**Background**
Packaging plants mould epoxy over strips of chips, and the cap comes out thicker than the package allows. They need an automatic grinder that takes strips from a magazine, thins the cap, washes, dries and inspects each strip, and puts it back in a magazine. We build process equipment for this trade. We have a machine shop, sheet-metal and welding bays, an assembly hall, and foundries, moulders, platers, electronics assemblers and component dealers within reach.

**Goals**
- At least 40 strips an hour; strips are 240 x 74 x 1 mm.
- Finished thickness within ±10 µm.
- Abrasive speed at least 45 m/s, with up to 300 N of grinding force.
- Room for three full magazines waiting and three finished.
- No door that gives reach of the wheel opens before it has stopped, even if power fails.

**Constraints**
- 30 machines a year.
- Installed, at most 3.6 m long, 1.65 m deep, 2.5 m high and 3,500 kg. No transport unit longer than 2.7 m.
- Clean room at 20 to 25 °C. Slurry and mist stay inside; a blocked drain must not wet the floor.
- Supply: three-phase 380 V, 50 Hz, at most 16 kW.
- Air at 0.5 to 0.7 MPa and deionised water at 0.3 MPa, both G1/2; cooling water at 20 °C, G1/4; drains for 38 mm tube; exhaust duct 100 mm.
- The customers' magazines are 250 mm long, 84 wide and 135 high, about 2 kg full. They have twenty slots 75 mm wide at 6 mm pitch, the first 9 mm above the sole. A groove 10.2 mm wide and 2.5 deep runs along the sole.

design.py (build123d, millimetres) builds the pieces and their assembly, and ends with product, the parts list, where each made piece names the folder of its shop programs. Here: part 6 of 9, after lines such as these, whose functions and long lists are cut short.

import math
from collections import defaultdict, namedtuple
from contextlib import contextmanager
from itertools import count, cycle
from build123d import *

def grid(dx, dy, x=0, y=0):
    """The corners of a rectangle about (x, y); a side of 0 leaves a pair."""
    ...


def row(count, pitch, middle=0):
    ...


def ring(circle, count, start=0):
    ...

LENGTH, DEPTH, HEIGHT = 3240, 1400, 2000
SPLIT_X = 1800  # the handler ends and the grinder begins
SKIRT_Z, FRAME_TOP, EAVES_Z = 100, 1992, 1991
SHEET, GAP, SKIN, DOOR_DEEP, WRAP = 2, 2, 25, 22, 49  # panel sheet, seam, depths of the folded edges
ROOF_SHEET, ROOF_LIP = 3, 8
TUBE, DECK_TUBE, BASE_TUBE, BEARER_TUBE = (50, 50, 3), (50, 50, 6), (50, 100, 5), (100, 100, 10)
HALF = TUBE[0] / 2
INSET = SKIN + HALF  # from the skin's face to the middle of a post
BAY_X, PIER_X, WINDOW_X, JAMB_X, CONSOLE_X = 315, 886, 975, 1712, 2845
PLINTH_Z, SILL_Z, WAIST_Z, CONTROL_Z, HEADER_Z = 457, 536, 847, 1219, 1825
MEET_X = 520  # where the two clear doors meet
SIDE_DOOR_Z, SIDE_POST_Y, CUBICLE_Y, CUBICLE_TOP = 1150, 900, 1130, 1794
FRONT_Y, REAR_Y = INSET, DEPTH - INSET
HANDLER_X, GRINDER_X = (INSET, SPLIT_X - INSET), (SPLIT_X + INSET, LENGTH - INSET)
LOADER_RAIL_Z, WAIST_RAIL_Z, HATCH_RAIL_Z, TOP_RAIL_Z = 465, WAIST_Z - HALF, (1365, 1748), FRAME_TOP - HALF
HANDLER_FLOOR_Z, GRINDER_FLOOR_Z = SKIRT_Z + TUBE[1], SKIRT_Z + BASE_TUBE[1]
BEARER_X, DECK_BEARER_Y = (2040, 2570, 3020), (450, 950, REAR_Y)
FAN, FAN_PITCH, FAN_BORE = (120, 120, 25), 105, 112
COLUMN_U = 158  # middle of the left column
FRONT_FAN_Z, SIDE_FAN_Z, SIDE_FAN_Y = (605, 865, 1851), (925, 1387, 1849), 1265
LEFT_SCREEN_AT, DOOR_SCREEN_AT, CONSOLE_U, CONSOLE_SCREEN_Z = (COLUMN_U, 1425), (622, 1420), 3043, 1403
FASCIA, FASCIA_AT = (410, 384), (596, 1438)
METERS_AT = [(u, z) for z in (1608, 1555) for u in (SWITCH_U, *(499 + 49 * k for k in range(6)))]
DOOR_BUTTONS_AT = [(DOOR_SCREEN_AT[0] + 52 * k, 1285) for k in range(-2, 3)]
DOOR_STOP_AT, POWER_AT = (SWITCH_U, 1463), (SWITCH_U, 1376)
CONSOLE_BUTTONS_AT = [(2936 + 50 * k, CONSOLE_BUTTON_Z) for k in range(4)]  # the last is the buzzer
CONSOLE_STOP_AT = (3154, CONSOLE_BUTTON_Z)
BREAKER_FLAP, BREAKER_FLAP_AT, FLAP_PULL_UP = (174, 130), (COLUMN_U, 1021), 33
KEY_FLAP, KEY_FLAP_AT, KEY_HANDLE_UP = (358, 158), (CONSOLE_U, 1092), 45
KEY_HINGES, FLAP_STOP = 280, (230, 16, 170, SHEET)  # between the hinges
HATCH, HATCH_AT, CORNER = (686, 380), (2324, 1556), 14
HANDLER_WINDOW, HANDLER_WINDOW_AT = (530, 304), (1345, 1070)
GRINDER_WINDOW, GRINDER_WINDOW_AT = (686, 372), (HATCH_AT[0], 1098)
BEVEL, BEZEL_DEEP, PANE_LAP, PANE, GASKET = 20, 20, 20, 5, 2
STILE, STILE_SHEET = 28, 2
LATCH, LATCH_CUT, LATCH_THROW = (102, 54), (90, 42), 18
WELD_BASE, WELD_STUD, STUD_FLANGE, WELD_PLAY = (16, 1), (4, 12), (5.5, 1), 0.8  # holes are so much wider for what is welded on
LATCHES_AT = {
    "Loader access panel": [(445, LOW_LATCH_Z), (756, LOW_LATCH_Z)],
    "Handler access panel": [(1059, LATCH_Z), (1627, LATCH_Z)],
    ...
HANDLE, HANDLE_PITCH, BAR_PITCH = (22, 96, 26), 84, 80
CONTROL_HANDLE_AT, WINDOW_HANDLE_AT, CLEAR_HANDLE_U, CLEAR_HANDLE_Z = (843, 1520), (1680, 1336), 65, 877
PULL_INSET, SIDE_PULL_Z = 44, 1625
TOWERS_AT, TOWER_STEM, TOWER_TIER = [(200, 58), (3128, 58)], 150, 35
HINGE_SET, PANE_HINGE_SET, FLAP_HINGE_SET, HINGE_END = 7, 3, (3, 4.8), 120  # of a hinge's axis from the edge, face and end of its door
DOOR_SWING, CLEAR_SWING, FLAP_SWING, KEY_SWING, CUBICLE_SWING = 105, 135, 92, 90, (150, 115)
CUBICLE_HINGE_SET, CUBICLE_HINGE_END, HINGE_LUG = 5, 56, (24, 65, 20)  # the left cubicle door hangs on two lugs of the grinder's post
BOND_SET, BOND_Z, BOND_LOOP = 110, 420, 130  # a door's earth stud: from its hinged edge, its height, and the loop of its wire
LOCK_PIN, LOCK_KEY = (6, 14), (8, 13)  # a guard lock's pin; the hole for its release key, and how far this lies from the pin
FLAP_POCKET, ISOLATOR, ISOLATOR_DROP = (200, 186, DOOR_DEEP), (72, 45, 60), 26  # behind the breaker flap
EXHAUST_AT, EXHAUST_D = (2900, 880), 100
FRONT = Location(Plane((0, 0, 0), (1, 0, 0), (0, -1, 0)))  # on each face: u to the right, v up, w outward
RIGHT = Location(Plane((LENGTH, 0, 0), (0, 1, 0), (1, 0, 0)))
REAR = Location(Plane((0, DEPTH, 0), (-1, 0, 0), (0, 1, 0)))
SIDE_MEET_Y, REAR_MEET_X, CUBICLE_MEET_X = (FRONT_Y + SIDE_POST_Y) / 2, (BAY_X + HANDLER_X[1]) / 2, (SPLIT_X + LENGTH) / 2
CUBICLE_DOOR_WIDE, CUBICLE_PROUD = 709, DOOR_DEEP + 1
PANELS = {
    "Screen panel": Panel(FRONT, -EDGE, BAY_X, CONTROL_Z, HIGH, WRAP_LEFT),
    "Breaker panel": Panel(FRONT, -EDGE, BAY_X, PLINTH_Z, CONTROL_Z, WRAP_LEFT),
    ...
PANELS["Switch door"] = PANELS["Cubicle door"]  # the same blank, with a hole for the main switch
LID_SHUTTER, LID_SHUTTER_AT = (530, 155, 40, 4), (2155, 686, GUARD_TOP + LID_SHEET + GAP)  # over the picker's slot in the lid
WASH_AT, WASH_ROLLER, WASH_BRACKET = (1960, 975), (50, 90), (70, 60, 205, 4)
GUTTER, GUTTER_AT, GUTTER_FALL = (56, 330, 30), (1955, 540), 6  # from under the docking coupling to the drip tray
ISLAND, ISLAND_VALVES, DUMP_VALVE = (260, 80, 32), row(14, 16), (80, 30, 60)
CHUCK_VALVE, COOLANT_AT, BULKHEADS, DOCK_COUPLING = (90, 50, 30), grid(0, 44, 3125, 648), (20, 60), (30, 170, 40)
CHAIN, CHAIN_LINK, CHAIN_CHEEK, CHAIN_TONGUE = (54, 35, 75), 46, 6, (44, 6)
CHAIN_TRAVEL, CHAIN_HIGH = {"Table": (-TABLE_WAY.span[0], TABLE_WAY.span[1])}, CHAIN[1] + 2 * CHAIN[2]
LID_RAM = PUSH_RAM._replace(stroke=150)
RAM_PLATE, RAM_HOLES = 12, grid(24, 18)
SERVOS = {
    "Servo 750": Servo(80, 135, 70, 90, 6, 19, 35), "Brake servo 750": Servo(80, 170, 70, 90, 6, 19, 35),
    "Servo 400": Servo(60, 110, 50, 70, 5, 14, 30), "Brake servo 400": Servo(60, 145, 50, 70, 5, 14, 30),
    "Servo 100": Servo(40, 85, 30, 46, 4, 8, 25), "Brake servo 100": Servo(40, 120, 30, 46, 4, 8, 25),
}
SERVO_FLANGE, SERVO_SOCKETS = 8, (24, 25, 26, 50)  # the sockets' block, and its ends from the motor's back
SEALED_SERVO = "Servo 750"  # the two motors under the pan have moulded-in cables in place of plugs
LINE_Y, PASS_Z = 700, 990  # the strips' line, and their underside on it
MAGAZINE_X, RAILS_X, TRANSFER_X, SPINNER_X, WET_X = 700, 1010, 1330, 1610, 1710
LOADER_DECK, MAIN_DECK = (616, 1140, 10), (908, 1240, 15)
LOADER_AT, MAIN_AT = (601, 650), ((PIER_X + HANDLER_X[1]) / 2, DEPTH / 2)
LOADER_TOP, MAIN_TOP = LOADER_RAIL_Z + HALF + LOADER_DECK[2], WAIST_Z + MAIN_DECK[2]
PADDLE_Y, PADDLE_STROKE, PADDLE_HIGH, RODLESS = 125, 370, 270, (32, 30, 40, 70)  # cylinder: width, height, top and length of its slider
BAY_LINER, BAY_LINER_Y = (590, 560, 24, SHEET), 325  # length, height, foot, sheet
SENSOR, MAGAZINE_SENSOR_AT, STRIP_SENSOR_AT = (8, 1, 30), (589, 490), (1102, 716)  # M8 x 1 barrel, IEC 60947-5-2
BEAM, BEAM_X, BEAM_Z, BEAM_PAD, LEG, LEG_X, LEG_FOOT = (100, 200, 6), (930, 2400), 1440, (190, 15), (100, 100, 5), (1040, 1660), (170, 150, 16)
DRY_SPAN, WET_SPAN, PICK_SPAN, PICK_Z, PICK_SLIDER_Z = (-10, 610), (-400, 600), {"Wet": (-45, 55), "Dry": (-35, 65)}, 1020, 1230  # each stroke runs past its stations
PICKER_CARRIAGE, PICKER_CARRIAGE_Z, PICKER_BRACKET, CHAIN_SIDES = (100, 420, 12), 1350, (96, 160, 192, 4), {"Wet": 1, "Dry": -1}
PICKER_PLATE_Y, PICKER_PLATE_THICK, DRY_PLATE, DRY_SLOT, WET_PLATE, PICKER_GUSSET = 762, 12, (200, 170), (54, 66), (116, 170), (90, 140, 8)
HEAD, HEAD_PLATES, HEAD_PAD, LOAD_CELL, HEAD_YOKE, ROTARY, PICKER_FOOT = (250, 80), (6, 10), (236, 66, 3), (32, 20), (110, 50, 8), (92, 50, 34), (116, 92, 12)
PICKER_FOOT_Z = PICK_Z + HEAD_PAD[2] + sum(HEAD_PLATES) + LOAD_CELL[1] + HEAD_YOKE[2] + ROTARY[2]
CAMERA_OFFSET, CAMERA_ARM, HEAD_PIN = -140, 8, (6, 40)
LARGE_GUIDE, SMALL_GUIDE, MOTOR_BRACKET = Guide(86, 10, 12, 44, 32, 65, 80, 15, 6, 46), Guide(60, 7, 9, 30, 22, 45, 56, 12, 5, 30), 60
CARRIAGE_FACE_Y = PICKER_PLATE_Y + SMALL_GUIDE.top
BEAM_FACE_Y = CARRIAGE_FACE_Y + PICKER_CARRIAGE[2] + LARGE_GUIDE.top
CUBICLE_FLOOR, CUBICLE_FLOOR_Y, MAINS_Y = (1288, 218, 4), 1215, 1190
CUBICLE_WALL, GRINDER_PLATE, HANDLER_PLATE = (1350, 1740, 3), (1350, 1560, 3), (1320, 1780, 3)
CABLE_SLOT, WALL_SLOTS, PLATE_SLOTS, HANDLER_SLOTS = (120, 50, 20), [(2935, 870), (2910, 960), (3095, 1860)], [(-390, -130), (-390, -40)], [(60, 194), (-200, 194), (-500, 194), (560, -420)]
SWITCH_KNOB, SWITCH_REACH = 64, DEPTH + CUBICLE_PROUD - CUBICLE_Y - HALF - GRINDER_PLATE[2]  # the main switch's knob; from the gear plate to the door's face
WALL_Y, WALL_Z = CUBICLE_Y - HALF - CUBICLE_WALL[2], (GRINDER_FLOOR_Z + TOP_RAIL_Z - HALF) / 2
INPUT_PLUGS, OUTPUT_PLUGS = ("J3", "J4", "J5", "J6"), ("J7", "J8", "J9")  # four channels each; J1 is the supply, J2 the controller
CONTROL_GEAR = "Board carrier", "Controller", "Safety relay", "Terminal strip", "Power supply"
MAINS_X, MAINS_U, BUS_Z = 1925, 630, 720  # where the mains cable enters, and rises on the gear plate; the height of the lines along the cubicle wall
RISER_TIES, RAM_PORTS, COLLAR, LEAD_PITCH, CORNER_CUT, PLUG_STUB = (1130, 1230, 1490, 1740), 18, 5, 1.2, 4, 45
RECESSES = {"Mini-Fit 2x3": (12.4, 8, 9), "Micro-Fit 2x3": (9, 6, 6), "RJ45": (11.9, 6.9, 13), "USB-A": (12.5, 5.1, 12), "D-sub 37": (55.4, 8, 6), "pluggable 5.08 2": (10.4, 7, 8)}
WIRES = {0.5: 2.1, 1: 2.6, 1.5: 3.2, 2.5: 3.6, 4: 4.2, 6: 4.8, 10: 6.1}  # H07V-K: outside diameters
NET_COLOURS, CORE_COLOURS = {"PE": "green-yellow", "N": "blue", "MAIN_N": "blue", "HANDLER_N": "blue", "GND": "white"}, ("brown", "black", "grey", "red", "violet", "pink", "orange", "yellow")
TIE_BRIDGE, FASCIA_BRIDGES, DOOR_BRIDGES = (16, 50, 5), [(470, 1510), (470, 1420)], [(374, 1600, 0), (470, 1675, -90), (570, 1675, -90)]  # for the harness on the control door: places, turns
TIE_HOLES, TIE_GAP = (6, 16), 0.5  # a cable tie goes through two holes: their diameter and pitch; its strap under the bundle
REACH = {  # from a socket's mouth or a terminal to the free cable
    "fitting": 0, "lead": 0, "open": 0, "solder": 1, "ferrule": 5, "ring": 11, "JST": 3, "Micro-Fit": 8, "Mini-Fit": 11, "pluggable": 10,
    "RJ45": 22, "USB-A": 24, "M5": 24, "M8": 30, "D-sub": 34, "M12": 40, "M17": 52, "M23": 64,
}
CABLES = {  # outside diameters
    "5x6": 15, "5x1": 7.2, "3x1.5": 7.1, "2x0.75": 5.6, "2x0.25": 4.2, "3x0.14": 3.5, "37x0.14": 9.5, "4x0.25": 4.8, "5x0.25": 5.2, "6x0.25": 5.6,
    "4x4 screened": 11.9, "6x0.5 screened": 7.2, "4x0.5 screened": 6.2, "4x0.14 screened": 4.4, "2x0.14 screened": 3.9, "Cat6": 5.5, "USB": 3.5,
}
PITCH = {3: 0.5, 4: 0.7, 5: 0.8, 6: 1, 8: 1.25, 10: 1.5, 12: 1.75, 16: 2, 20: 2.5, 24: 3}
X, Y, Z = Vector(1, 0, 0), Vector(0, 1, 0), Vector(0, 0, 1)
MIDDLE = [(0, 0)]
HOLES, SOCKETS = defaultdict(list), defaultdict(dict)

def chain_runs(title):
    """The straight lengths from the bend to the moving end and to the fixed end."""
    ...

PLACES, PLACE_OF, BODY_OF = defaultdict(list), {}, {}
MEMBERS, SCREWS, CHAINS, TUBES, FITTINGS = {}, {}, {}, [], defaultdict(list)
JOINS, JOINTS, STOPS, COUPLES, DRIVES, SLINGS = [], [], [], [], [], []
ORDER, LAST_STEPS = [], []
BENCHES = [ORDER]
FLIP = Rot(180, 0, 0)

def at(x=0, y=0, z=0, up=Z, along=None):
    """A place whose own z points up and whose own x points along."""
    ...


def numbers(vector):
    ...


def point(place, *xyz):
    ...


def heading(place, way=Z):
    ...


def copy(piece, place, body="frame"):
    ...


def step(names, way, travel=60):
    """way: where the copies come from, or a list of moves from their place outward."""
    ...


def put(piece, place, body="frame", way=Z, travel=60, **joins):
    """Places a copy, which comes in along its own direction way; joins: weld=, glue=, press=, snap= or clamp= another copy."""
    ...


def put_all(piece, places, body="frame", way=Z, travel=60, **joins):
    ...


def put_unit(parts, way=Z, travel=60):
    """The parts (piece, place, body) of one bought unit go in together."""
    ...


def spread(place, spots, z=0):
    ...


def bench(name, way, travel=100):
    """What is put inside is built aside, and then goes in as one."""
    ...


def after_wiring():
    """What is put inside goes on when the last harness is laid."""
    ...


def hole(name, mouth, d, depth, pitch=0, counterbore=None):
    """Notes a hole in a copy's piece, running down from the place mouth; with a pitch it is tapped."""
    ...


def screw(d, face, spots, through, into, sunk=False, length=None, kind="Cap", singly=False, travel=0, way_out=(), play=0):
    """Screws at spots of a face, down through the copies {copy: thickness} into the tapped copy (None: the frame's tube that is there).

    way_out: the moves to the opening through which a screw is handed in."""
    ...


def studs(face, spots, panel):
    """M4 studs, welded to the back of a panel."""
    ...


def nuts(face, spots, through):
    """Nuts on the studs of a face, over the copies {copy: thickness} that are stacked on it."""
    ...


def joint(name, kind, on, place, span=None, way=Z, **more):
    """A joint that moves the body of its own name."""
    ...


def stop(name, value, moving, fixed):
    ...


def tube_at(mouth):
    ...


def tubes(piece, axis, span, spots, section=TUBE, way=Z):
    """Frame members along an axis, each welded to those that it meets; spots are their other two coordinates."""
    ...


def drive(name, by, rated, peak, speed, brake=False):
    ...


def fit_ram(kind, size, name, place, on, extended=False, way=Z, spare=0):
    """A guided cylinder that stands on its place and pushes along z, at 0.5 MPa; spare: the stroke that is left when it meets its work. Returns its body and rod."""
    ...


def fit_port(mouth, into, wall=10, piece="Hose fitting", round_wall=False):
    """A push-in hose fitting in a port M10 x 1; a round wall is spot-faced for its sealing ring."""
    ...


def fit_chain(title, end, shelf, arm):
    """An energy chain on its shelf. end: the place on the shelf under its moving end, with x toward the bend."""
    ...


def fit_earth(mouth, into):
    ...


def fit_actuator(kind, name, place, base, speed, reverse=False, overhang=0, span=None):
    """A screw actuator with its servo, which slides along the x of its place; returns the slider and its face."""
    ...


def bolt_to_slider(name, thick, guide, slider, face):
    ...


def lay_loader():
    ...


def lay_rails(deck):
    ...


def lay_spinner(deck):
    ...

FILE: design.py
def lay_picker(kind, x, slider, top):
    name = kind.lower() + " picker"
    lift, turn = name + " lift", name + " turn"
    carriage = put("Picker carriage", at(x, CARRIAGE_FACE_Y + PICKER_CARRIAGE[2], PICKER_CARRIAGE_Z, -Y), name)
    bolt_to_slider(carriage, PICKER_CARRIAGE[2], LARGE_GUIDE, slider, top)
    slider, top = fit_actuator("Pick", lift, at(x, CARRIAGE_FACE_Y, PICK_SLIDER_Z, -Y, Z), carriage, 300, span=PICK_SPAN[kind])
    down, foot_top = at(x, LINE_Y, PICKER_FOOT_Z, -Z), PICKER_FOOT_Z + PICKER_FOOT[2]
    with bench(name + " head", -Y):
        upright = put(kind + " picker plate", at(x, PICKER_PLATE_Y, PICKER_FOOT_Z, -Y), lift)
        foot = put("Picker foot", at(x, LINE_Y, PICKER_FOOT_Z), lift)
        screw(5, at(x, PICKER_PLATE_Y, foot_top - PICKER_FOOT[2] / 2, Y), grid(70, 0), {upright: PICKER_PLATE_THICK}, foot, sunk=True)
        for u in row(2, PICKER_FOOT[0] - 14, x) if kind == "Wet" else ():
            rib = put("Picker gusset", at(u, PICKER_PLATE_Y - PICKER_PLATE_THICK, foot_top, -X, -Y), lift, Y)
            screw(4, at(u, PICKER_PLATE_Y, foot_top + PICKER_GUSSET[1] - 16, Y), MIDDLE, {upright: PICKER_PLATE_THICK}, rib, sunk=True)
            screw(4, at(u, LINE_Y - 30, PICKER_FOOT_Z, -Z), MIDDLE, {foot: PICKER_FOOT[2]}, rib, sunk=True)
        unit = put_unit([("Rotary body", down, lift), ("Rotary table", down, turn)])
        screw(5, at(x, LINE_Y, foot_top), grid(70, 0), {foot: PICKER_FOOT[2]}, unit[0], sunk=True)
        yoke, yoke_under = put("Head yoke", down * Pos(0, 0, ROTARY[2]), turn), down * Pos(0, 0, ROTARY[2] + HEAD_YOKE[2])
        screw(4, yoke_under, ring(34, 3), {yoke: HEAD_YOKE[2]}, unit[1], sunk=True)
        plates = [at(x, LINE_Y, PICK_Z + HEAD_PAD[2] + sum(HEAD_PLATES[:k])) for k in range(3)]
        put("Load cell", plates[2], turn, -Z)
        manifold = put("Head manifold", plates[1], turn, -Z)
        hole(yoke, yoke_under, 8, HEAD_YOKE[2], PITCH[8])
        hole(manifold, plates[2], 8, HEAD_PLATES[1], PITCH[8])
        aside = Pos(-44, 0)  # a pin keeps the head from turning on its load cell
        hole(yoke, yoke_under * aside, HEAD_PIN[0] + 0.2, HEAD_YOKE[2])
        hole(manifold, plates[2] * aside, HEAD_PIN[0], HEAD_PLATES[1])
        put("Head pin", plates[1] * aside, turn, -Z, press=manifold)
        sucker = put("Suction plate", plates[0], turn, -Z)
        screw(4, plates[2], grid(226, 56), {manifold: HEAD_PLATES[1]}, sucker, sunk=True, length=10)
        put("Suction pad", at(x, LINE_Y, PICK_Z), turn, -Z, glue=sucker)
        fit_port(plates[2] * Pos(84, 0), manifold)
    bolt_to_slider(upright, PICKER_PLATE_THICK, SMALL_GUIDE, slider, top)
    joint(turn, "hinge", lift, down, (0, 180))
    drive(turn, unit, 0.7, 0.9, 360)
    (wide, _, leg, thick), side, beam_top = PICKER_BRACKET, CHAIN_SIDES[kind], BEAM_Z + BEAM[1] / 2
    arm = put("Picker bracket", at(x, CARRIAGE_FACE_Y + PICKER_CARRIAGE[2], beam_top + CHAIN_HIGH + thick, -Z, -X), name, -Z)
    screw(6, PLACE_OF[arm] * at(0, thick, leg - 12, Y), grid(wide - 26, 0), {arm: thick}, carriage)
    fit_chain(kind, at(x + side * wide / 2, BEAM_FACE_Y + BEAM_PAD[1] + BEAM[0] / 2, beam_top, Z, X * side), "Gantry beam-1", arm)
    return carriage


def lay_lid_shutter():
    (x, y, _), thick, under = LID_SHUTTER_AT, LID_SHUTTER[3], BEAM_Z - BEAM[1] / 2
    back = y + thick + RAM_PLATE + LID_RAM.short + 2 * LID_RAM.stroke
    body, rod = fit_ram("Lid cylinder", LID_RAM, "lid shutter", at(x, back, under - LID_RAM.thick / 2, -Y), "frame", True, -Y)
    screw(5, at(x, BEAM_FACE_Y + BEAM_PAD[1] + BEAM[0] / 2, under - LID_RAM.thick, -Z), grid(LID_RAM.rods / 2, 56)[::3], {body: LID_RAM.thick}, None, sunk=24)
    shutter = put("Lid shutter", at(*LID_SHUTTER_AT), "lid shutter", -Z)
    screw(4, PLACE_OF[rod] * Pos(0, 0, thick), grid(LID_RAM.rods / 2, 18)[::3], {shutter: thick}, rod, kind="Button")


def lay_gantry(deck):
    y, leg_z = BEAM_FACE_Y + BEAM_PAD[1] + BEAM[0] / 2, MAIN_TOP + LEG_FOOT[2]
    with bench("gantry", [Z * 20, X * 1000]):
        tubes("Gantry leg", Z, (leg_z, BEAM_Z - BEAM[1] / 2), [(x, y) for x in LEG_X], LEG)
        tubes("Gantry beam", X, BEAM_X, [(y, BEAM_Z)], BEAM)
        feet = [put("Leg foot", at(x, y, MAIN_TOP), way=-Z, weld=f"Gantry leg-{k}") for k, x in enumerate(LEG_X, 1)]
        pad = put("Beam pad", at(sum(BEAM_X) / 2, BEAM_FACE_Y + BEAM_PAD[1], BEAM_Z, -Y), weld="Gantry beam-1")
        low, high = row(2, BEAM[1] / 2, BEAM_Z)
        wet = fit_actuator("Wet", "wet picker", at(WET_X, BEAM_FACE_Y, low, -Y), pad, 500, reverse=True)  # its long screw would whirl at more
        dry = fit_actuator("Dry", "dry picker", at(RAILS_X, BEAM_FACE_Y, high, -Y), pad, 800)
        lay_picker("Wet", WET_X, *wet)
        carriage = lay_picker("Dry", RAILS_X, *dry)
        edge = at(RAILS_X, CARRIAGE_FACE_Y, PICKER_CARRIAGE_Z + PICKER_CARRIAGE[1] / 2)
        arm = put("Camera arm", edge, "dry picker")
        screw(5, edge * Pos(0, PICKER_CARRIAGE[2] / 2, CAMERA_ARM), grid(24, 0), {arm: CAMERA_ARM}, carriage)
        eye = edge * Pos(CAMERA_OFFSET, LINE_Y - CARRIAGE_FACE_Y)
        screw(3, eye * Pos(0, 0, CAMERA_ARM), grid(20, 0), {arm: CAMERA_ARM}, put("Camera", eye * FLIP, "dry picker"))
        lay_lid_shutter()
    for foot in feet:
        screw(10, PLACE_OF[foot] * Pos(0, 0, LEG_FOOT[2]), grid(140, 122), {foot: LEG_FOOT[2]}, deck)
    wet, dry = (next(j for j in JOINTS if j["name"] == name) for name in ("wet picker", "dry picker"))
    wet["after"] = {"shutter": -PADDLE_STROKE, "lid shutter": -LID_RAM.stroke}
    dry["after"] = {**wet["after"], "wet picker": WASH_AT[0] - WET_X}  # both pickers serve the spinner: the wet one leaves it first


def lay_handler():
    floor = put("Handler floor", at(SPLIT_X / 2, DEPTH / 2, HANDLER_FLOOR_Z), way=-X, travel=SPLIT_X)
    JOINS.extend([floor, tube_at(at(x, DEPTH / 2, HANDLER_FLOOR_Z)), "weld"] for x in (*HANDLER_X, PIER_X))  # stitch welds
    with bench("main deck", X, 1000):
        deck = put("Main deck", at(*MAIN_AT, WAIST_Z))
        lay_rails(deck)
    screw(6, at(*MAIN_AT, MAIN_TOP), [(u, v) for u in row(2, HANDLER_X[1] - PIER_X) for v in (-560, 190, 560)], {deck: MAIN_DECK[2]}, None)
    lay_spinner(deck)
    lay_gantry(deck)
    island = put("Valve island", at(MAIN_AT[0], 1200, MAIN_TOP))
    screw(5, PLACE_OF[island] * Pos(0, 0, ISLAND[2]), grid(ISLAND[0] - 20, 0), {island: ISLAND[2]}, deck)
    lay_loader()
    screw(6, at(0, DEPTH / 2, LOADER_TOP), [(x, v) for x in (BAY_X, PIER_X) for v in row(2, 900)], {"Loader deck-1": LOADER_DECK[2]}, None)


def lay_grinder_electrics():
    wall_face, floor, floor_top = at(CUBICLE_MEET_X, CUBICLE_Y - HALF, WALL_Z, -Y), "Cubicle floor-1", GRINDER_FLOOR_Z + CUBICLE_FLOOR[2]
    with bench("cubicle wall", X, 1450):
        wall, slope = put("Cubicle wall", wall_face), at(GUTTER_AT[0], WALL_Y, GUTTER_AT[1], -Y) * Rot(0, 0, -GUTTER_FALL)
        put("Dock gutter", slope * at(0, 0, GUTTER[0] / 2, -Y, Z), way=X, weld=wall)
    screw(5, wall_face * Pos(0, 0, CUBICLE_WALL[2]), [(u, v) for u in row(2, 1326) for v in row(2, 1200)], {wall: CUBICLE_WALL[2]}, None, length=8, kind="Button")
    put_all("Plate grommet", [at(x, CUBICLE_Y - HALF, z, -Y) for x, z in WALL_SLOTS], snap=wall)
    coupling = put("Dock coupling", at(GRINDER_X[0] + 11, WALL_Y, BUS_Z, -Y))
    screw(5, PLACE_OF[coupling] * Pos(0, 0, DOCK_COUPLING[2]), grid(0, DOCK_COUPLING[1] - 20), {coupling: DOCK_COUPLING[2], wall: CUBICLE_WALL[2]}, None, sunk=10)
    place = at(CUBICLE_MEET_X, CUBICLE_Y + HALF, 1000, Y, -X)
    face = place * Pos(0, 0, GRINDER_PLATE[2])
    with bench("grinder gear", [Y * 4, X * 1400]):
        gear = Gear(put("Grinder gear plate", place), face, (600, 360, -200, -440), (-600, 90))
        put_all("Plate grommet", spread(place, PLATE_SLOTS), snap=gear.name)
        gear.mains, gear.isolator, *gear.switches = gear.rail(120, 480, "Terminal strip", "Main switch", "Breaker", "Breaker", "Contactor", "Contactor", "Spindle breaker", "Breaker", "Contactor")
        gear.board, gear.controller, gear.relay, gear.strip, gear.supply, gear.standstill = gear.rail(120, -320, *CONTROL_GEAR, "Standstill relay")
        (gear.filter,), (gear.inverter,) = gear.screwed("Mains filter", [480], 130), gear.screwed("Inverter", [300], 130)
        gear.drives = gear.screwed("Large drive", row(3, -110), 130)
    for u in row(2, 1326):
        screw(6, face, [(u, v) for v in row(2, 1200)], {gear.name: GRINDER_PLATE[2]}, None, travel=120, way_out=[X * math.copysign(140, u), Y * 300])
    ORDER.append(gear.last_step)
    inlet = at(MAINS_X, MAINS_Y, floor_top)
    hole(floor, inlet, 25, CUBICLE_FLOOR[2], 1.5)
    put("Mains gland", inlet)
    fit_earth(inlet * Pos(0, 90), floor)
    return gear


def lay_handler_electrics():
    place = at(BAY_X - HALF, DEPTH / 2, (HANDLER_FLOOR_Z + TOP_RAIL_Z - HALF) / 2, -X, -Y)
    face = place * Pos(0, 0, HANDLER_PLATE[2])
    with bench("handler gear", [X * -20, Y * -DEPTH]):
        gear = Gear(put("Handler gear plate", place), face, (820, 580, 100, -140), (560, 310))
        put_all("Plate grommet", spread(place, HANDLER_SLOTS), snap=gear.name)
        *gear.switches, gear.mains = gear.rail(-84, -20, "Breaker", "Contactor", "Contactor", "Breaker", "Terminal strip")
        gear.board, gear.controller, gear.relay, gear.strip, gear.supply = gear.rail(0, 700, *CONTROL_GEAR)
        gear.twins = gear.screwed("Small drive", row(4, -180, 100), 410)
        gear.drives = [twin for twin in gear.twins for _ in range(2)]
    screw(5, face, [(u, v) for u in row(2, REAR_Y - FRONT_Y) for v in row(2, 1400)], {gear.name: HANDLER_PLATE[2]}, None)
    fit_earth(face * Pos(450, -320), gear.name)
    return gear


def behind(place):
    """The back of the sheet at a place on a face, looking inward."""
    return place * Pos(0, 0, -SHEET) * FLIP


@contextmanager
def fixed_panel(piece, us, zs, more=()):
    """A panel with tapped bushes welded to its back, screwed on from inside to the outer wall of the frame's tubes."""
    panel, spots = PANELS[piece], [(u, z) for u in us for z in zs] + list(more)
    with bench(piece.lower(), heading(panel.face)):
        name = put(piece, panel.place)
        bushes = put_all("Weld bush", [behind(place) for place in spread(panel.face, spots)], weld=name)
        yield name
    for post in bushes:
        mouth = PLACE_OF[post] * Pos(0, 0, SKIN - SHEET + TUBE[0])
        x, ((_, _, wall), _) = mouth.position.X, MEMBERS[tube_at(mouth).rpartition("-")[0]]
        in_the_open = "header" in piece or (piece == "Sill panel" and x < MEET_X)
        side = 0 if in_the_open else 1 if COLUMN_U < x < WINDOW_X else -1 if JAMB_X < x < SPLIT_X or piece == "Joint cover" else 0
        between_bearers = x > SPLIT_X and mouth.position.Z < GRINDER_FLOOR_Z
        way_out = [Z * 100, X * 300] if between_bearers else [X * 140 * side, heading(mouth, Z * -300)] if side else ()
        screw(5, mouth, MIDDLE, {None: TUBE[0]}, post, sunk=TUBE[0] - wall, length=10, way_out=way_out, play=WELD_PLAY)


def fit_fan(place, panel):
    fan = put("Fan", behind(place))
    guard = put("Fan guard", place)
    screw(4, place * Pos(0, 0, 2), grid(FAN_PITCH, FAN_PITCH), {guard: 2, panel: SHEET}, fan, kind="Button")


def fit_screen(piece, place, panel):
    body = BODY_OF[panel]
    case, glass = put_unit([(piece, place, body), (piece + " glass", place * Pos(0, 0, 4), body)], travel=80)
    JOINS.extend([[case, panel, "snap"], [glass, case, "glue"]])


def fit_operator(piece, place, panel, guard=None):
    body = BODY_OF[panel]
    if guard:
        put(guard, place, body)
    put(piece, place * Pos(0, 0, 2 if guard else 0), body, travel=90)
    put("Button nut", behind(place), body)


def fit_handle(piece, place, door, spots, thick=SHEET):
    handle = put(piece, place, BODY_OF[door])
    screw(4, place * Pos(0, 0, -thick) * FLIP, spots, {door: thick}, handle, kind="Button")


def fit_switch(piece, face, u, z):
    place = face * Pos(u, z, -SKIN)
    switch = put(piece, place)
    screw(4, place * Pos(0, 0, 12), grid(54, 0), {switch: 12}, None, length=16)
    return switch


def fit_lock_pin(lock, name, thick=SHEET, keyed=False):
    """The pin on the back of a door, in line with its lock. A door on mains gear opens only with a key."""
    face = PLACE_OF[lock] * Pos(0, 0, point(PLACE_OF[lock].inverse() * PLACE_OF[name], 0, 0, 0)[2])
    put("Lock pin", face * Pos(0, 0, -thick) * FLIP, BODY_OF[name], **{"weld" if thick == SHEET else "glue": name})
    if keyed:
        hole(name, face * Pos(LOCK_KEY[1], 0), LOCK_KEY[0], thick)


@contextmanager
def door(piece, body, hand, place=None, rail_z=TOP_RAIL_Z, keyed=False):
    """A steel door on two concealed hinges, at its left edge (hand 1) or right; it shuts on a guard lock."""
    panel = PANELS[piece]
    place, (wide, high) = place or panel.place, panel.size
    u = point(panel.face.inverse() * place, hand * (wide / 2 - 100), 0, 0)[0]
    switch = fit_switch("Guard lock", panel.face, u, rail_z - 14)
    axes = [place * Pos(hand * (HINGE_SET - wide / 2), v, -HINGE_SET) * Rot(0, 0, 90 - 90 * hand) for v in row(2, high - 2 * HINGE_END)]
    with bench(body, heading(place)):
        name = put(piece, place, body)
        fit_lock_pin(switch, name, keyed=keyed)
        for axis in axes:
            leaf, arm = put_unit([("Door hinge leaf", axis, body), ("Door hinge arm", axis, "frame")], -Z)
            JOINS.extend([[leaf, name, "weld"], [arm, tube_at(axis * Pos(0, 0, -40)), "weld"]])  # both before coating; the door is hung by the hinges' pins
        yield name
    joint(body, "hinge", "frame", axes[0], (0, DOOR_SWING), -Y, holds_by="hand")  # shut, a door is held by its lock's bolt
    stop(body, 0, name, switch)
    stop(body, DOOR_SWING, name, arm)


def fit_bond(name, panel):
    """An earth stud in a door that shuts on mains gear."""
    u = point(panel.face.inverse() * PLACE_OF[name], BOND_SET - panel.size[0] / 2, 0, 0)[0]
    put("Bonding stud", behind(panel.face * Pos(u, BOND_Z)), BODY_OF[name], weld=name)


def pull_doors(piece, bodies, hands=(1, 1), pull_z=None, bonded=False):
    """A pair of doors with flush pulls; the second of one piece hangs upside down."""
    for k, (body, hand) in enumerate(zip(bodies, hands)):
        panel = PANELS[piece[k]]
        place = panel.place * Pos(panel.size[0] + GAP, 0) * Rot(0, 0, 180) if k and hand > 0 else panel.place
        with door(piece[k], body, hand, place, keyed=bonded) as name:
            if bonded:
                fit_bond(name, panel)
            put("Flush pull", place * Pos(hand * (panel.size[0] / 2 - PULL_INSET), pull_z - panel.middle[1] if pull_z else 0) * Rot(0, 0, 90), body, snap=name)


def hang_clear_door(piece, hand, switch):
    panel, body = PANELS[piece], piece.lower()
    wide, high = panel.size
    axes = [panel.place * Pos(hand * (PANE_HINGE_SET - wide / 2), v, -PANE_HINGE_SET) * Rot(0, 0, 90 - 90 * hand) for v in row(2, high - 2 * HINGE_END)]
    leaves = []
    for axis in axes:
        leaf, arm = put_unit([("Pane hinge leaf", axis, body), ("Pane hinge arm", axis, "frame")])
        JOINS.append([arm, tube_at(axis * Pos(0, 0, -40)), "weld"])  # with the frame, before coating
        leaves.append(leaf)
    with bench(body, -Y):
        name = put(piece, panel.place, body)
        put("Door stile", panel.place * Pos(hand * (wide - STILE) / 2, 0), body, glue=name)  # acrylic foam tape
        fit_handle("Door handle", FRONT * Pos(MEET_X - hand * CLEAR_HANDLE_U, CLEAR_HANDLE_Z), name, grid(0, HANDLE_PITCH), PANE)
        fit_lock_pin(switch, name, PANE)  # structural acrylic
    for axis, leaf in zip(axes, leaves):
        screw(4, axis * Pos(0, 0, PANE_HINGE_SET), grid(0, 24, 17), {name: PANE}, leaf, kind="Button")
    joint(body, "hinge", "frame", axes[0], (0, CLEAR_SWING), -Y, holds_by="hand")
    stop(body, 0, name, switch)


def hang_flap(piece, size, spot, panel, pitch, swing):
    """A flap that folds down on two torque hinges."""
    place, body = FRONT * Pos(*spot), piece.lower()
    axes = [place * Pos(u, FLAP_HINGE_SET[0] - size[1] / 2, -FLAP_HINGE_SET[1]) * Rot(0, 0, 90) for u in row(2, pitch)]
    hinges = [put_unit([("Flap hinge leaf", axis, body), ("Flap hinge arm", axis, "frame")], -Z) for axis in axes]
    name = put(piece, place, body)
    for leaf, arm in hinges:
        JOINS.extend([[leaf, name, "weld"], [arm, panel, "weld"]])
    joint(body, "hinge", "frame", axes[0], (0, swing), -Y, holds_by=hinges[0])
    return name

def hang_cubicle_doors():
    panel = PANELS["Cubicle door"]
    wide, high = panel.size
    for body, place, jambs, side in (("right cubicle door", panel.place, ["Fan panel-1"] * 2, -1), ("left cubicle door", panel.place * Pos(wide + GAP, 0) * Rot(0, 0, 180), ["Hinge lug-2", "Hinge lug-1"], 1)):
        switch = fit_switch("Cubicle switch", REAR, side * 100 - CUBICLE_MEET_X, CUBICLE_TOP - 14)
        axes = [place * Pos(-wide / 2 - CUBICLE_HINGE_SET, v, CUBICLE_HINGE_SET - CUBICLE_PROUD) for v in row(2, high - 2 * CUBICLE_HINGE_END)]
        hinges = [put_unit([("Barrel hinge socket", axis, body), ("Barrel hinge pin", axis, "frame")]) for axis in axes]
        with bench(body, Y, 60):
            name = put("Switch door" if side > 0 else "Cubicle door", place, body)
            fit_bond(name, panel)
            fit_lock_pin(switch, name, keyed=True)
        for (socket, pin), jamb in zip(hinges, jambs):
            JOINS.extend([[socket, name, "weld"], [pin, jamb, "weld"]])  # both before coating; the door is hung by the hinges' pins
        put("Flush pull", place * Pos(wide / 2 - PULL_INSET, 0) * Rot(0, 0, 90), body, snap=name)
        joint(body, "hinge", "frame", axes[0], (0, CUBICLE_SWING[side > 0]), -Y, holds_by="hand")
        stop(body, 0, name, switch)
    hole(name, PLACE_OF["Main switch-1"] * Pos(0, 0, SWITCH_REACH), SWITCH_KNOB + 8, SHEET)


def hang_access_panel(piece, face, place, pins, lock):
    """A panel whose pins are pushed into holes of the frame, held by two slide latches behind keepers."""
    body, latches = piece.lower(), {}
    with bench(body, heading(face)):
        name = put(piece, place, body)
        put_all("Panel pin", [behind(spot) for spot in spread(face, pins)], body, weld=name)
        if lock:
            fit_lock_pin(lock, name)
    for side, spot in zip(("left", "right"), spread(face, LATCHES_AT[piece])):
        latch = f"{body} {side} latch"
        housing, slide = put_unit([("Latch housing", spot, body), ("Latch slide", spot, latch)])
        BENCHES[-1][-1]["turn"] = {"at": point(spot, LATCH[0] / 2, 0, 0), "axis": heading(spot, Y), "angle": 45}  # swung in, bolt first
        JOINS.append([housing, name, "snap"])
        latches[latch] = spot, slide, housing
    joint(body, "slide", "frame", place, (0, 60), comes_out=True, after=dict.fromkeys(latches, LATCH_THROW))
    for latch, (spot, slide, housing) in latches.items():
        joint(latch, "slide", body, spot, (0, LATCH_THROW), -X, holds_by=[slide, housing])
        stop(latch, 0, slide, housing)
        stop(latch, LATCH_THROW, slide, housing)
    for mouth in spread(face, pins, -SKIN):
        hole(tube_at(mouth), mouth, 8 + WELD_PLAY, 10)


def lay_fixed_panels():
    column, tall = (INSET, BAY_X - 13), (340, 1660)
    with fixed_panel("Screen panel", column, (1270, 1720)) as panel:
        fit_fan(FRONT * Pos(COLUMN_U, FRONT_FAN_Z[2]), panel)
        fit_screen("Touch panel", FRONT * Pos(*LEFT_SCREEN_AT), panel)
    with fixed_panel("Breaker panel", column, (520, 1170)) as panel:
        flap = hang_flap("Breaker flap", BREAKER_FLAP, BREAKER_FLAP_AT, panel, BREAKER_FLAP[0] / 2, FLAP_SWING)
        stop(BODY_OF[flap], FLAP_SWING, flap, panel)
        put("Flush pull", PLACE_OF[flap] * Pos(0, FLAP_PULL_UP), BODY_OF[flap], snap=flap)
        with bench("flap pocket", Y):
            pocket = put("Flap pocket", behind(PLACE_OF[flap]) * Pos(0, 0, FLAP_POCKET[2]), weld=panel)
            put("Isolator", PLACE_OF[flap] * Pos(0, -ISOLATOR_DROP, -FLAP_POCKET[2]), travel=90, snap=pocket)
        for z in FRONT_FAN_Z[:2]:
            fit_fan(FRONT * Pos(COLUMN_U, z), panel)
    with fixed_panel("Grinder front panel", (GRINDER_X[0], CONSOLE_X - 13), (900, 1700)) as panel:
        back, (wide, high) = behind(FRONT * Pos(*GRINDER_WINDOW_AT)), GRINDER_WINDOW
        edges = [back * Rot(0, 0, 90 * k) * Pos(0, -(high, wide)[k % 2] / 2) for k in range(4)]
        strips = [put(("Long bezel", "Short bezel")[k % 2], edge, glue=panel) for k, edge in enumerate(edges)]  # structural acrylic
        gasket, pane = put("Grinder gasket", back * Pos(0, 0, BEZEL_DEEP)), put("Grinder pane", back * Pos(0, 0, BEZEL_DEEP + GASKET))
        for strip, edge, pitch in zip(strips, edges, cycle((wide / 2, 0))):
            screw(4, edge * Pos(0, -PANE_LAP / 2, BEZEL_DEEP + GASKET + PANE), grid(pitch, 0), {pane: PANE, gasket: GASKET}, strip, length=16)
    with fixed_panel("Console panel", (CONSOLE_X + 13, GRINDER_X[1]), (950, 1750), [(BEARER_X[2] + BEARER_TUBE[0], SKIRT_Z + INSET)]) as panel:
        flap = hang_flap("Keyboard flap", KEY_FLAP, KEY_FLAP_AT, panel, KEY_HINGES, KEY_SWING)
        heel = PLACE_OF[flap] * at(0, sum(FLAP_HINGE_SET) - 2 * SHEET - KEY_FLAP[1] / 2, -SHEET, -Z, -X)
        stop(BODY_OF[flap], KEY_SWING, put("Flap stop", heel, BODY_OF[flap], weld=flap), panel)  # it shuts the opening, and bears on the panel above it
        back = behind(PLACE_OF[flap] * Pos(0, -10))
        studs(back, grid(272, 0), flap)
        fit_handle("Bar handle", PLACE_OF[flap] * Pos(0, KEY_HANDLE_UP), flap, grid(BAR_PITCH, 0))
        nuts(back, grid(272, 0), {put("Keyboard", back, BODY_OF[flap]): 7})
        fit_screen("Monitor", FRONT * Pos(CONSOLE_U, CONSOLE_SCREEN_Z), panel)
        for piece, place in zip(["Push button"] * 3 + ["Buzzer"], spread(FRONT, CONSOLE_BUTTONS_AT)):
            fit_operator(piece, place, panel)
        fit_operator("Stop button", FRONT * Pos(*CONSOLE_STOP_AT), panel, "Stop guard")
    with fixed_panel("Fan panel", (CUBICLE_Y + 13, REAR_Y), (460, 1680)) as panel:
        for z in SIDE_FAN_Z:
            fit_fan(RIGHT * Pos(SIDE_FAN_Y, z), panel)
    for piece, us, zs, *more in (
        ("Handler header", (500, 1600), (HEADER_Z + 13,), ((BAY_X + SPLIT_X) / 2, TOP_RAIL_Z)),
        ("Sill panel", (BAY_X + 13, PIER_X - 13), (SILL_Z - 16,)),
        ("Jamb cover", (HANDLER_X[1],), (1000, 1670)),
        ("Grinder header", (GRINDER_X[0], CONSOLE_X - 13), ((HEADER_Z + HEIGHT) / 2,)),
        ("Side panel", (CUBICLE_Y - 13,), tall, (SIDE_POST_Y + 13, sum(tall) / 2)),
        ("Service panel", (-3100, -1940), (TOP_RAIL_Z - 13,)),
        ("Joint cover", (13 - GRINDER_X[0],), tall),
        ("Rear corner panel", (-column[1],), tall, (-column[0], sum(tall) / 2)),
    ):
        with fixed_panel(piece, us, zs, more):
            pass
    for piece, us, zs in (("Plinth panel", column, (200, 400)), ("Pier cover", (PIER_X + 13, WINDOW_X - 13), (900, 1770))):
        with fixed_panel(piece, (), (), zip(us, zs)):
            pass


def lay_doors():
    with door("Control door", "control door", 1, rail_z=HEADER_Z) as name:
        face, spots = FRONT * Pos(0, 0, SHEET), grid(FASCIA[0] - 20, FASCIA[1] - 60)
        with bench("fascia", -Y):
            fascia = put("Fascia", face * Pos(*FASCIA_AT), "control door")
            studs(behind(PLACE_OF[fascia]), spots, fascia)
            put_all("Tie bridge", [behind(place) for place in spread(face, FASCIA_BRIDGES)], "control door", weld=fascia)
            fit_screen("Touch panel", face * Pos(*DOOR_SCREEN_AT), fascia)
            put_all("Pressure meter", spread(face, METERS_AT), "control door", snap=fascia)
            for place in spread(face, DOOR_BUTTONS_AT):
                fit_operator("Push button", place, fascia)
            fit_operator("Push button", face * Pos(*POWER_AT), fascia, "Button shroud")
            fit_operator("Stop button", face * Pos(*DOOR_STOP_AT), fascia, "Stop guard")
        nuts(behind(PLACE_OF[fascia]), spots, {name: SHEET})
        put_all("Tie bridge", [behind(FRONT * Pos(u, z) * Rot(0, 0, turn)) for u, z, turn in DOOR_BRIDGES], "control door", weld=name)
        fit_handle("Door handle", FRONT * Pos(*CONTROL_HANDLE_AT), name, grid(0, HANDLE_PITCH))
    with door("Window door", "window door", 1, rail_z=HEADER_Z) as name:
        back = behind(FRONT * Pos(*HANDLER_WINDOW_AT))
        gasket = put("Handler gasket", back, "window door", glue=name)  # adhesive on both faces
        put("Handler pane", back * Pos(0, 0, GASKET), "window door", glue=gasket)
        fit_handle("Door handle", FRONT * Pos(*WINDOW_HANDLE_AT), name, grid(0, HANDLE_PITCH))
    with after_wiring():
        fit_bay_liner()
    for piece, hand in (("Left clear door", 1), ("Right clear door", -1)):
        switch = fit_switch("Clear door switch", FRONT, MEET_X - hand * CLEAR_HANDLE_U, CONTROL_Z - 14)
        with after_wiring():
            hang_clear_door(piece, hand, switch)
    pull_doors(("Front side door", "Rear side door"), ("front side door", "rear side door"), (1, -1), SIDE_PULL_Z)
    pull_doors(("Rear door",) * 2, ("right rear door", "left rear door"))
    pull_doors(("End door",) * 2, ("rear end door", "front end door"), bonded=True)
    hang_cubicle_doors()


def fit_bay_liner():
    long, high, _, thick = BAY_LINER
    liner = copy("Bay liner", at(BAY_X + HALF, BAY_LINER_Y, LOADER_TOP, X))
    step([liner], [X * 70, Z * 50, Y * -700])
    screw(5, at(BAY_X + HALF + thick, FRONT_Y, LOADER_TOP + high - 20, X), MIDDLE, {liner: thick}, None, length=8, kind="Button")
    screw(5, at(BAY_X + HALF + 15, BAY_LINER_Y + long / 2 - 40, LOADER_TOP + thick), MIDDLE, {liner: thick}, "Loader deck-1", length=8, kind="Button", travel=100)


def lay_access_panels():
    locks = {piece: fit_switch("Guard lock", face, u, z - 14) for piece, face, u, z in (
        ("Hatch", FRONT, HATCH_AT[0], HATCH_RAIL_Z[1]), ("Grinder access panel", FRONT, CONSOLE_X - 90, WAIST_RAIL_Z), ("Side access panel", RIGHT, SIDE_POST_Y - 75, SIDE_DOOR_Z))}
    fit_switch("Door switch", FRONT, 1340, WAIST_RAIL_Z - 14)
    for piece, rail_z in (("Loader access panel", LOADER_RAIL_Z), ("Handler access panel", WAIST_RAIL_Z), ("Grinder access panel", WAIST_RAIL_Z), ("Side access panel", SIDE_DOOR_Z)):
        panel = PANELS[piece]
        if piece == "Loader access panel":
            upper = [(u, 420) for u in (BAY_X + 13, PIER_X - 13)]
        else:
            upper = grid(panel.size[0] - 280, 0, panel.middle[0], min(rail_z, panel.z1 - 13))
        hang_access_panel(piece, panel.face, panel.place, upper, locks.get(piece))
    pins = [(HATCH_AT[0], HATCH_RAIL_Z[0] + 13), *grid(HATCH[0] - 60, 0, HATCH_AT[0], HATCH_RAIL_Z[1] - 13)]
    hang_access_panel("Hatch", FRONT, FRONT * Pos(*HATCH_AT), pins, locks["Hatch"])


def lay_roofs():
    for piece, x0, posts, (x, y) in (("Handler roof", 0, HANDLER_X, TOWERS_AT[0]), ("Grinder roof", SPLIT_X, GRINDER_X, TOWERS_AT[1])):
        top = at(0, 0, FRAME_TOP + ROOF_SHEET)
        with bench(piece.lower(), Z, 400):
            roof = put(piece, at(x0, 0, FRAME_TOP))
            if x0:
                collector = put("Mist collector", at(*EXHAUST_AT, FRAME_TOP), way=-Z)
                screw(6, top * Pos(*EXHAUST_AT), grid(230, 230), {roof: ROOF_SHEET}, collector)
        screw(5, top, grid(posts[1] - posts[0] - 600, REAR_Y - FRONT_Y, sum(posts) / 2, DEPTH / 2), {roof: ROOF_SHEET}, None, length=8, kind="Button")
        base = top * Pos(x, y)
        hole(tube_at(base * Pos(0, 0, -ROOF_SHEET)), base * Pos(0, 0, -ROOF_SHEET), 12, TUBE[1])
        with after_wiring():
            stem, _ = put_unit([("Tower stem", base, "frame"), ("Tower lamp", base * Pos(0, 0, TOWER_STEM), "frame")])
            screw(4, base * Pos(0, 0, 8), grid(52, 0), {stem: 8, roof: ROOF_SHEET}, None)


# ---------------------------------------------------------------- harnesses: ends, ties, runs and lines
HARNESSES, STATIONS, LINES = [], [], defaultdict(list)
PHASES = "L1", "L2", "L3"
FUSES = {"IN": 4, "DRIVES": 4, "SCREENS": 4, "SAFETY": 2, "GUARDS": 2, "VALVES": 2, "FANS": 1, "SENSORS": 1}  # amps of the fuse terminal at the head of each 24 V branch
BRANCH = {name: (f"24V_{name}", "GND") for name in ("BUS", *FUSES)}
SPINDLE_MOTOR, SPINDLE_SENSOR = ["SPINDLE_U", "SPINDLE_V", "SPINDLE_W", "PE"], ["SPINDLE_PTC1", "SPINDLE_PTC2"]  # pins 1 to 6, on both sides of the socket


def bundle(ds):
    return sum(ds) if len(ds) < 3 else 1.2 * math.hypot(*ds)


class Station:
    """An end or a hold of a harness. The free cable begins at its spot and runs along its way; a tie lifts it off a face."""

    def __init__(self, group, title, spot, way, entry, lift=None):
        self.name = f"{title.lower().replace(' ', '_')}_{sum(s.title == title for s in STATIONS) + 1}"
        self.group, self.title, self.spot, self.way, self.entry, self.lift = group, title, Vector(spot), Vector(way).normalized(), entry, lift
        self.parent, self.pins, self.passing, self.arriving = None, {}, [], []
        STATIONS.append(self)

    def to(self, *path, **how):
        """Runs on through stations; between them, a Vector is a point on the way, and so is a triple, counted from the next station."""
        here, points = self, []
        for item in path:
            if isinstance(item, Station):
                item.parent, item.points, item.how = here, points, how
                here, points = item, []
            else:
                points.append(item)
        return here

    def pin(self, net):
        return str(self.pins.setdefault(net, len(self.pins) + 1))

    def lineage(self):
        return [self] + (self.parent.lineage() if self.parent else [])

    def toward(self, spot):
        return self.way if self.group == "ends" or (spot - self.spot).dot(self.way) >= 0 else -self.way

    def run(self):
        """The run that arrives here: a duct or a chain gives its shape, or it hangs in a smooth curve."""
        first, how = self.parent, dict(self.how)
        points = [first.spot, *(p if isinstance(p, Vector) else self.spot + p for p in self.points), self.spot]
        long = how.pop("long", sum((b - a).length for a, b in zip(points, points[1:])) - CORNER_CUT * (len(points) - 2))
        if set(how) <= {"cover"}:
            curve = Edge.make_spline(points, [first.toward(points[1]) * 1.15, self.toward(points[-2]) * -1.15], scale=False)
            long, count = curve.length, max(3, min(8, round(curve.length / 50))) if curve.length > 1.01 * (self.spot - first.spot).length else 1
            points, how = [curve @ (k / count) for k in range(count + 1)], {"cover": "ties"} if len(self.arriving) > 2 else how
        return {"via": [first.name, *[math.ceil(long)] * ("in" not in how), *([round(v) for v in p] for p in points[1:-1]), self.name], **how}


@contextmanager
def harness(name):
    """What is led and connected inside is one harness, laid after the last step so far."""
    yield
    listed = {"name": name, "after": BENCHES[-1][-1]["put"][0], "ends": {}, "holds": {}, **LINES}
    for station in STATIONS:
        if station.lift:
            station.spot += station.lift * (bundle(station.passing) / 2 + TIE_GAP)
        listed[station.group][station.name] = station.entry if station.group == "ends" else {**station.entry, "at": numbers(station.spot), "along": numbers(station.way)}
    HARNESSES.append({**listed, "runs": [station.run() for station in STATIONS if station.parent]})
    STATIONS.clear()
    LINES.clear()


def ties(name, normal, along, *spots, thick=6):
    """Cable ties on a face of a copy (None: the frame's tube that is there), each through a pair of holes."""
    found = []
    for place in (at(*spot, normal, along) for spot in spots):
        owner = name or tube_at(place)
        for mouth in spread(place, grid(0, TIE_HOLES[1])) if thick else ():
            hole(owner, mouth, TIE_HOLES[0], thick)
        found.append(Station("holds", "tie", place.position, along, {"tie": owner}, normal))
    return found


def edge_ties(name, normal, along, thick, *spots):
    """Ties on a plate's edge, each through one hole beside it."""
    for spot in spots:
        hole(name, at(*spot, normal, along) * at(0, thick / 2, -TIE_HOLES[1] / 2, Y), TIE_HOLES[0], thick)
    return ties(name, normal, along, *spots, thick=0)


def bridge_tie(name, along):
    """A tie on a welded bridge, where holes would show outside."""
    return ties(name, Vector(heading(PLACE_OF[name])), along, point(PLACE_OF[name], 0, 0, TIE_BRIDGE[2] + 1.5), thick=0)[0]


def fork(spot, along):
    return Station("holds", "fork", spot, along, {})


def through_chain(station, title, *points):
    """Leads on through an energy chain, tied to the tongue at each of its ends."""
    fixed, moving = (ties(name, Vector(heading(PLACE_OF[name])), Vector(heading(PLACE_OF[name], X)), point(PLACE_OF[name], -CHAIN_TONGUE[0], 0, CHAIN_TONGUE[1]), thick=0)[0] for name in CHAINS[title])
    return station.to(*points, fixed).to(moving, chain=True, long=sum(chain_runs(title)) + 2 * CHAIN_TONGUE[0] + math.pi * CHAIN[2])


def end_on(name, by, mouth, **more):
    """An end on a copy, at a place in its own coordinates: z points out, and x along the pins."""
    place, piece, kind = PLACE_OF[name] * mouth, name.rpartition("-")[0], by.split()[0]
    if by in RECESSES:
        note_socket(name, mouth, RECESSES[by])
    entry = {"on": name, "by": by, "at": point(place, 0, 0, 0), "out": heading(place), "row": heading(place, X), **({"pitch": LEAD_PITCH} if by == "lead" else {}), **more}
    return Station("ends", piece, point(place, 0, 0, REACH[kind]), heading(place), entry)


def note_socket(name, mouth, size, insert=False):
    SOCKETS[name.rpartition("-")[0]][numbers(mouth.position)] = mouth, size, insert


def port(name, by, face, d=0, sunk=0, **more):
    """An end in a collar on a bought unit: a push-in port or a gland for the diameter d, or a round socket."""
    note_socket(name, face, d or int(by.split()[0][1:]), not d)
    return end_on(name, by, face * Pos(0, 0, COLLAR - sunk), **more)


def fitting(name):
    return end_on(name, "fitting", at(18, 0, 13, X) if name.startswith("Elbow") else at(z=19))


def open_end(spot, way):
    return Station("ends", "outside", spot, way, {"by": "open", "at": numbers(spot), "out": numbers(way)})


def carry(first, second, *ds):
    up, down = first.lineage(), second.lineage()
    for station in set(up) ^ set(down):
        station.arriving.extend(ds)
        station.passing.extend(ds)
    next(station for station in up if station in down).passing.extend(ds)


def hose(size, first, second):
    d = int(size.split("x")[0])
    LINES["cables"].append({"kind": "PU hose " + size, "d": d, "from": first.name, "to": second.name})
    carry(first, second, d)


def cable(size, first, second, nets=(), amps=0.1, signals=()):
    """A cable with a core for each net, and thin ones for the signals; without nets it is ready made."""
    colours = iter(CORE_COLOURS)
    cores = [[net, first.pin(net), second.pin(net), NET_COLOURS.get(net) or next(colours), 0 if net == "PE" else amps] for net in nets]
    cores += [[net, first.pin(net), second.pin(net), next(colours) + " 0.5 mm2", 0.4] for net in signals]
    flexed = BODY_OF.get(second.entry.get("on"), "frame") != "frame"
    LINES["cables"].append({"kind": size + " flex" * flexed + " cable", "d": CABLES[size], "from": first.name, "to": second.name, **({"cores": cores} if cores else {})})
    carry(first, second, CABLES[size])


def wires(mm2, first, second, nets, amps, grade="600 V"):
    for net in nets:
        colour = NET_COLOURS.get(net, "black" if mm2 > 1 else "red")
        LINES["wires"].append([net, f"{first.name}.{first.pin(net)}", f"{second.name}.{second.pin(net)}", f"{mm2} mm2 {colour} {grade}", 0 if net == "PE" else amps])
    carry(first, second, *[WIRES[mm2]] * len(nets))


def named(prefix, *nets):
    return [f"{prefix}_{net}".upper().replace(" ", "_") for net in nets]


def board_channels(size, plug, device, count=1, amps=0.02):
    """A cable from the next free channels of a plug on the interface board: their 24 V, and a core for each."""
    ref, used = plug.entry["ref"], len(plug.pins) - bool(plug.pins)
    prefix, refs = ("IN", INPUT_PLUGS) if ref in INPUT_PLUGS else ("OUT", OUTPUT_PLUGS)
    channels = {f"{prefix}{4 * refs.index(ref) + k + 1}": 2 * k + 2 for k in range(used, used + count)}
    plug.pins.update({"+24V": 2 * used + 1, **channels})
    cable(size, plug, device, ["+24V", *channels], amps)


def servo_plugs(case, way=-Z):
    """The power and encoder plugs of a motor; they leave its block of sockets to the back, to the front or outward."""
    size, (thick, wide, back, front) = SERVOS[case.rpartition(" case")[0]], SERVO_SOCKETS
    face = at(size.flange / 2 + thick / 2, 0, (back + front) / 2 - size.long, X) if way == X else at(size.flange / 2 + thick / 4, 0, (front if way == Z else back) - size.long, way, Y)
    power, encoder = ("lead", "lead") if case.startswith(SEALED_SERVO) else ("Mini-Fit 2x3", "Micro-Fit 2x3")
    return end_on(case, power, face * Pos(7 - wide / 2, 0)), end_on(case, encoder, face * Pos(wide / 2 - 5.5, 0))


def ram_ends(body, face, pitch=RAM_PORTS, plugged=False, **more):
    """A cylinder's two ports, and between them the lead or the plug of its reed switches."""
    first, second = (port(body, "fitting", face * Pos(u, 0), 4, **more) for u in row(2, 2 * pitch))
    return first, second, port(body, "M5 3", face, **more) if plugged else port(body, "lead", face, 4)


def rodless_ends(body):
    return ram_ends(body, at(PADDLE_STROKE + RODLESS[3] / 2 + 20, 0, 18, X), 14)


def ram_side(size, side):
    return at(side * size.wide / 2, 0, (size.short + size.stroke) / 2, X * side, Z)


def valve_port(island, k, d=4, second=False):
    return port(island, "fitting", at(ISLAND_VALVES[k], -ISLAND[1] / 2, 24 if second else 10, -Y), d)


def feed_ram(ends, valves, plug):
    for valve, end in zip(valves, ends):
        hose("4x2.5", valve, end)
    board_channels("3x0.14", plug, ends[2], 2)


def guard_nets(prefix, count):
    return [*BRANCH["GUARDS"], *named(prefix, "UNLOCK", "A0", "B0", f"A{count}", f"B{count}")]


def guard_loop(relay, switches, prefix, released):
    """The guard switches in series, on two channels, from the safety relay and back to it; the core that unlocks them reaches so many."""
    for k, (first, second) in enumerate(zip([relay, *switches], [*switches, relay])):
        nets = named(prefix, f"A{k}", f"B{k}", *["UNLOCK"] * (k < released))
        nets = nets if second is relay else [*BRANCH["GUARDS"], *nets]
        cable(f"{len(nets)}x0.25", first, second, nets, 1.2)


def switch_lead(name):
    return end_on(name, "lead", at(0, -8, 6, -Y))


def sensor_lead(name):
    return end_on(name, "lead", at(z=-SENSOR[2], up=-Z))


def tower_terminals(k):
    return end_on(f"Tower stem-{k}", "ferrule", FLIP, pitch=2.2)


def screen_plugs(name, u):
    return [end_on(name, by, at(u, v, -22, -Z)) for by, v in (("pluggable 5.08 2", 0), ("RJ45", -30))]


def contacts(name):
    return end_on(name, "ferrule", at(z=-45, up=-Z), pitch=4)
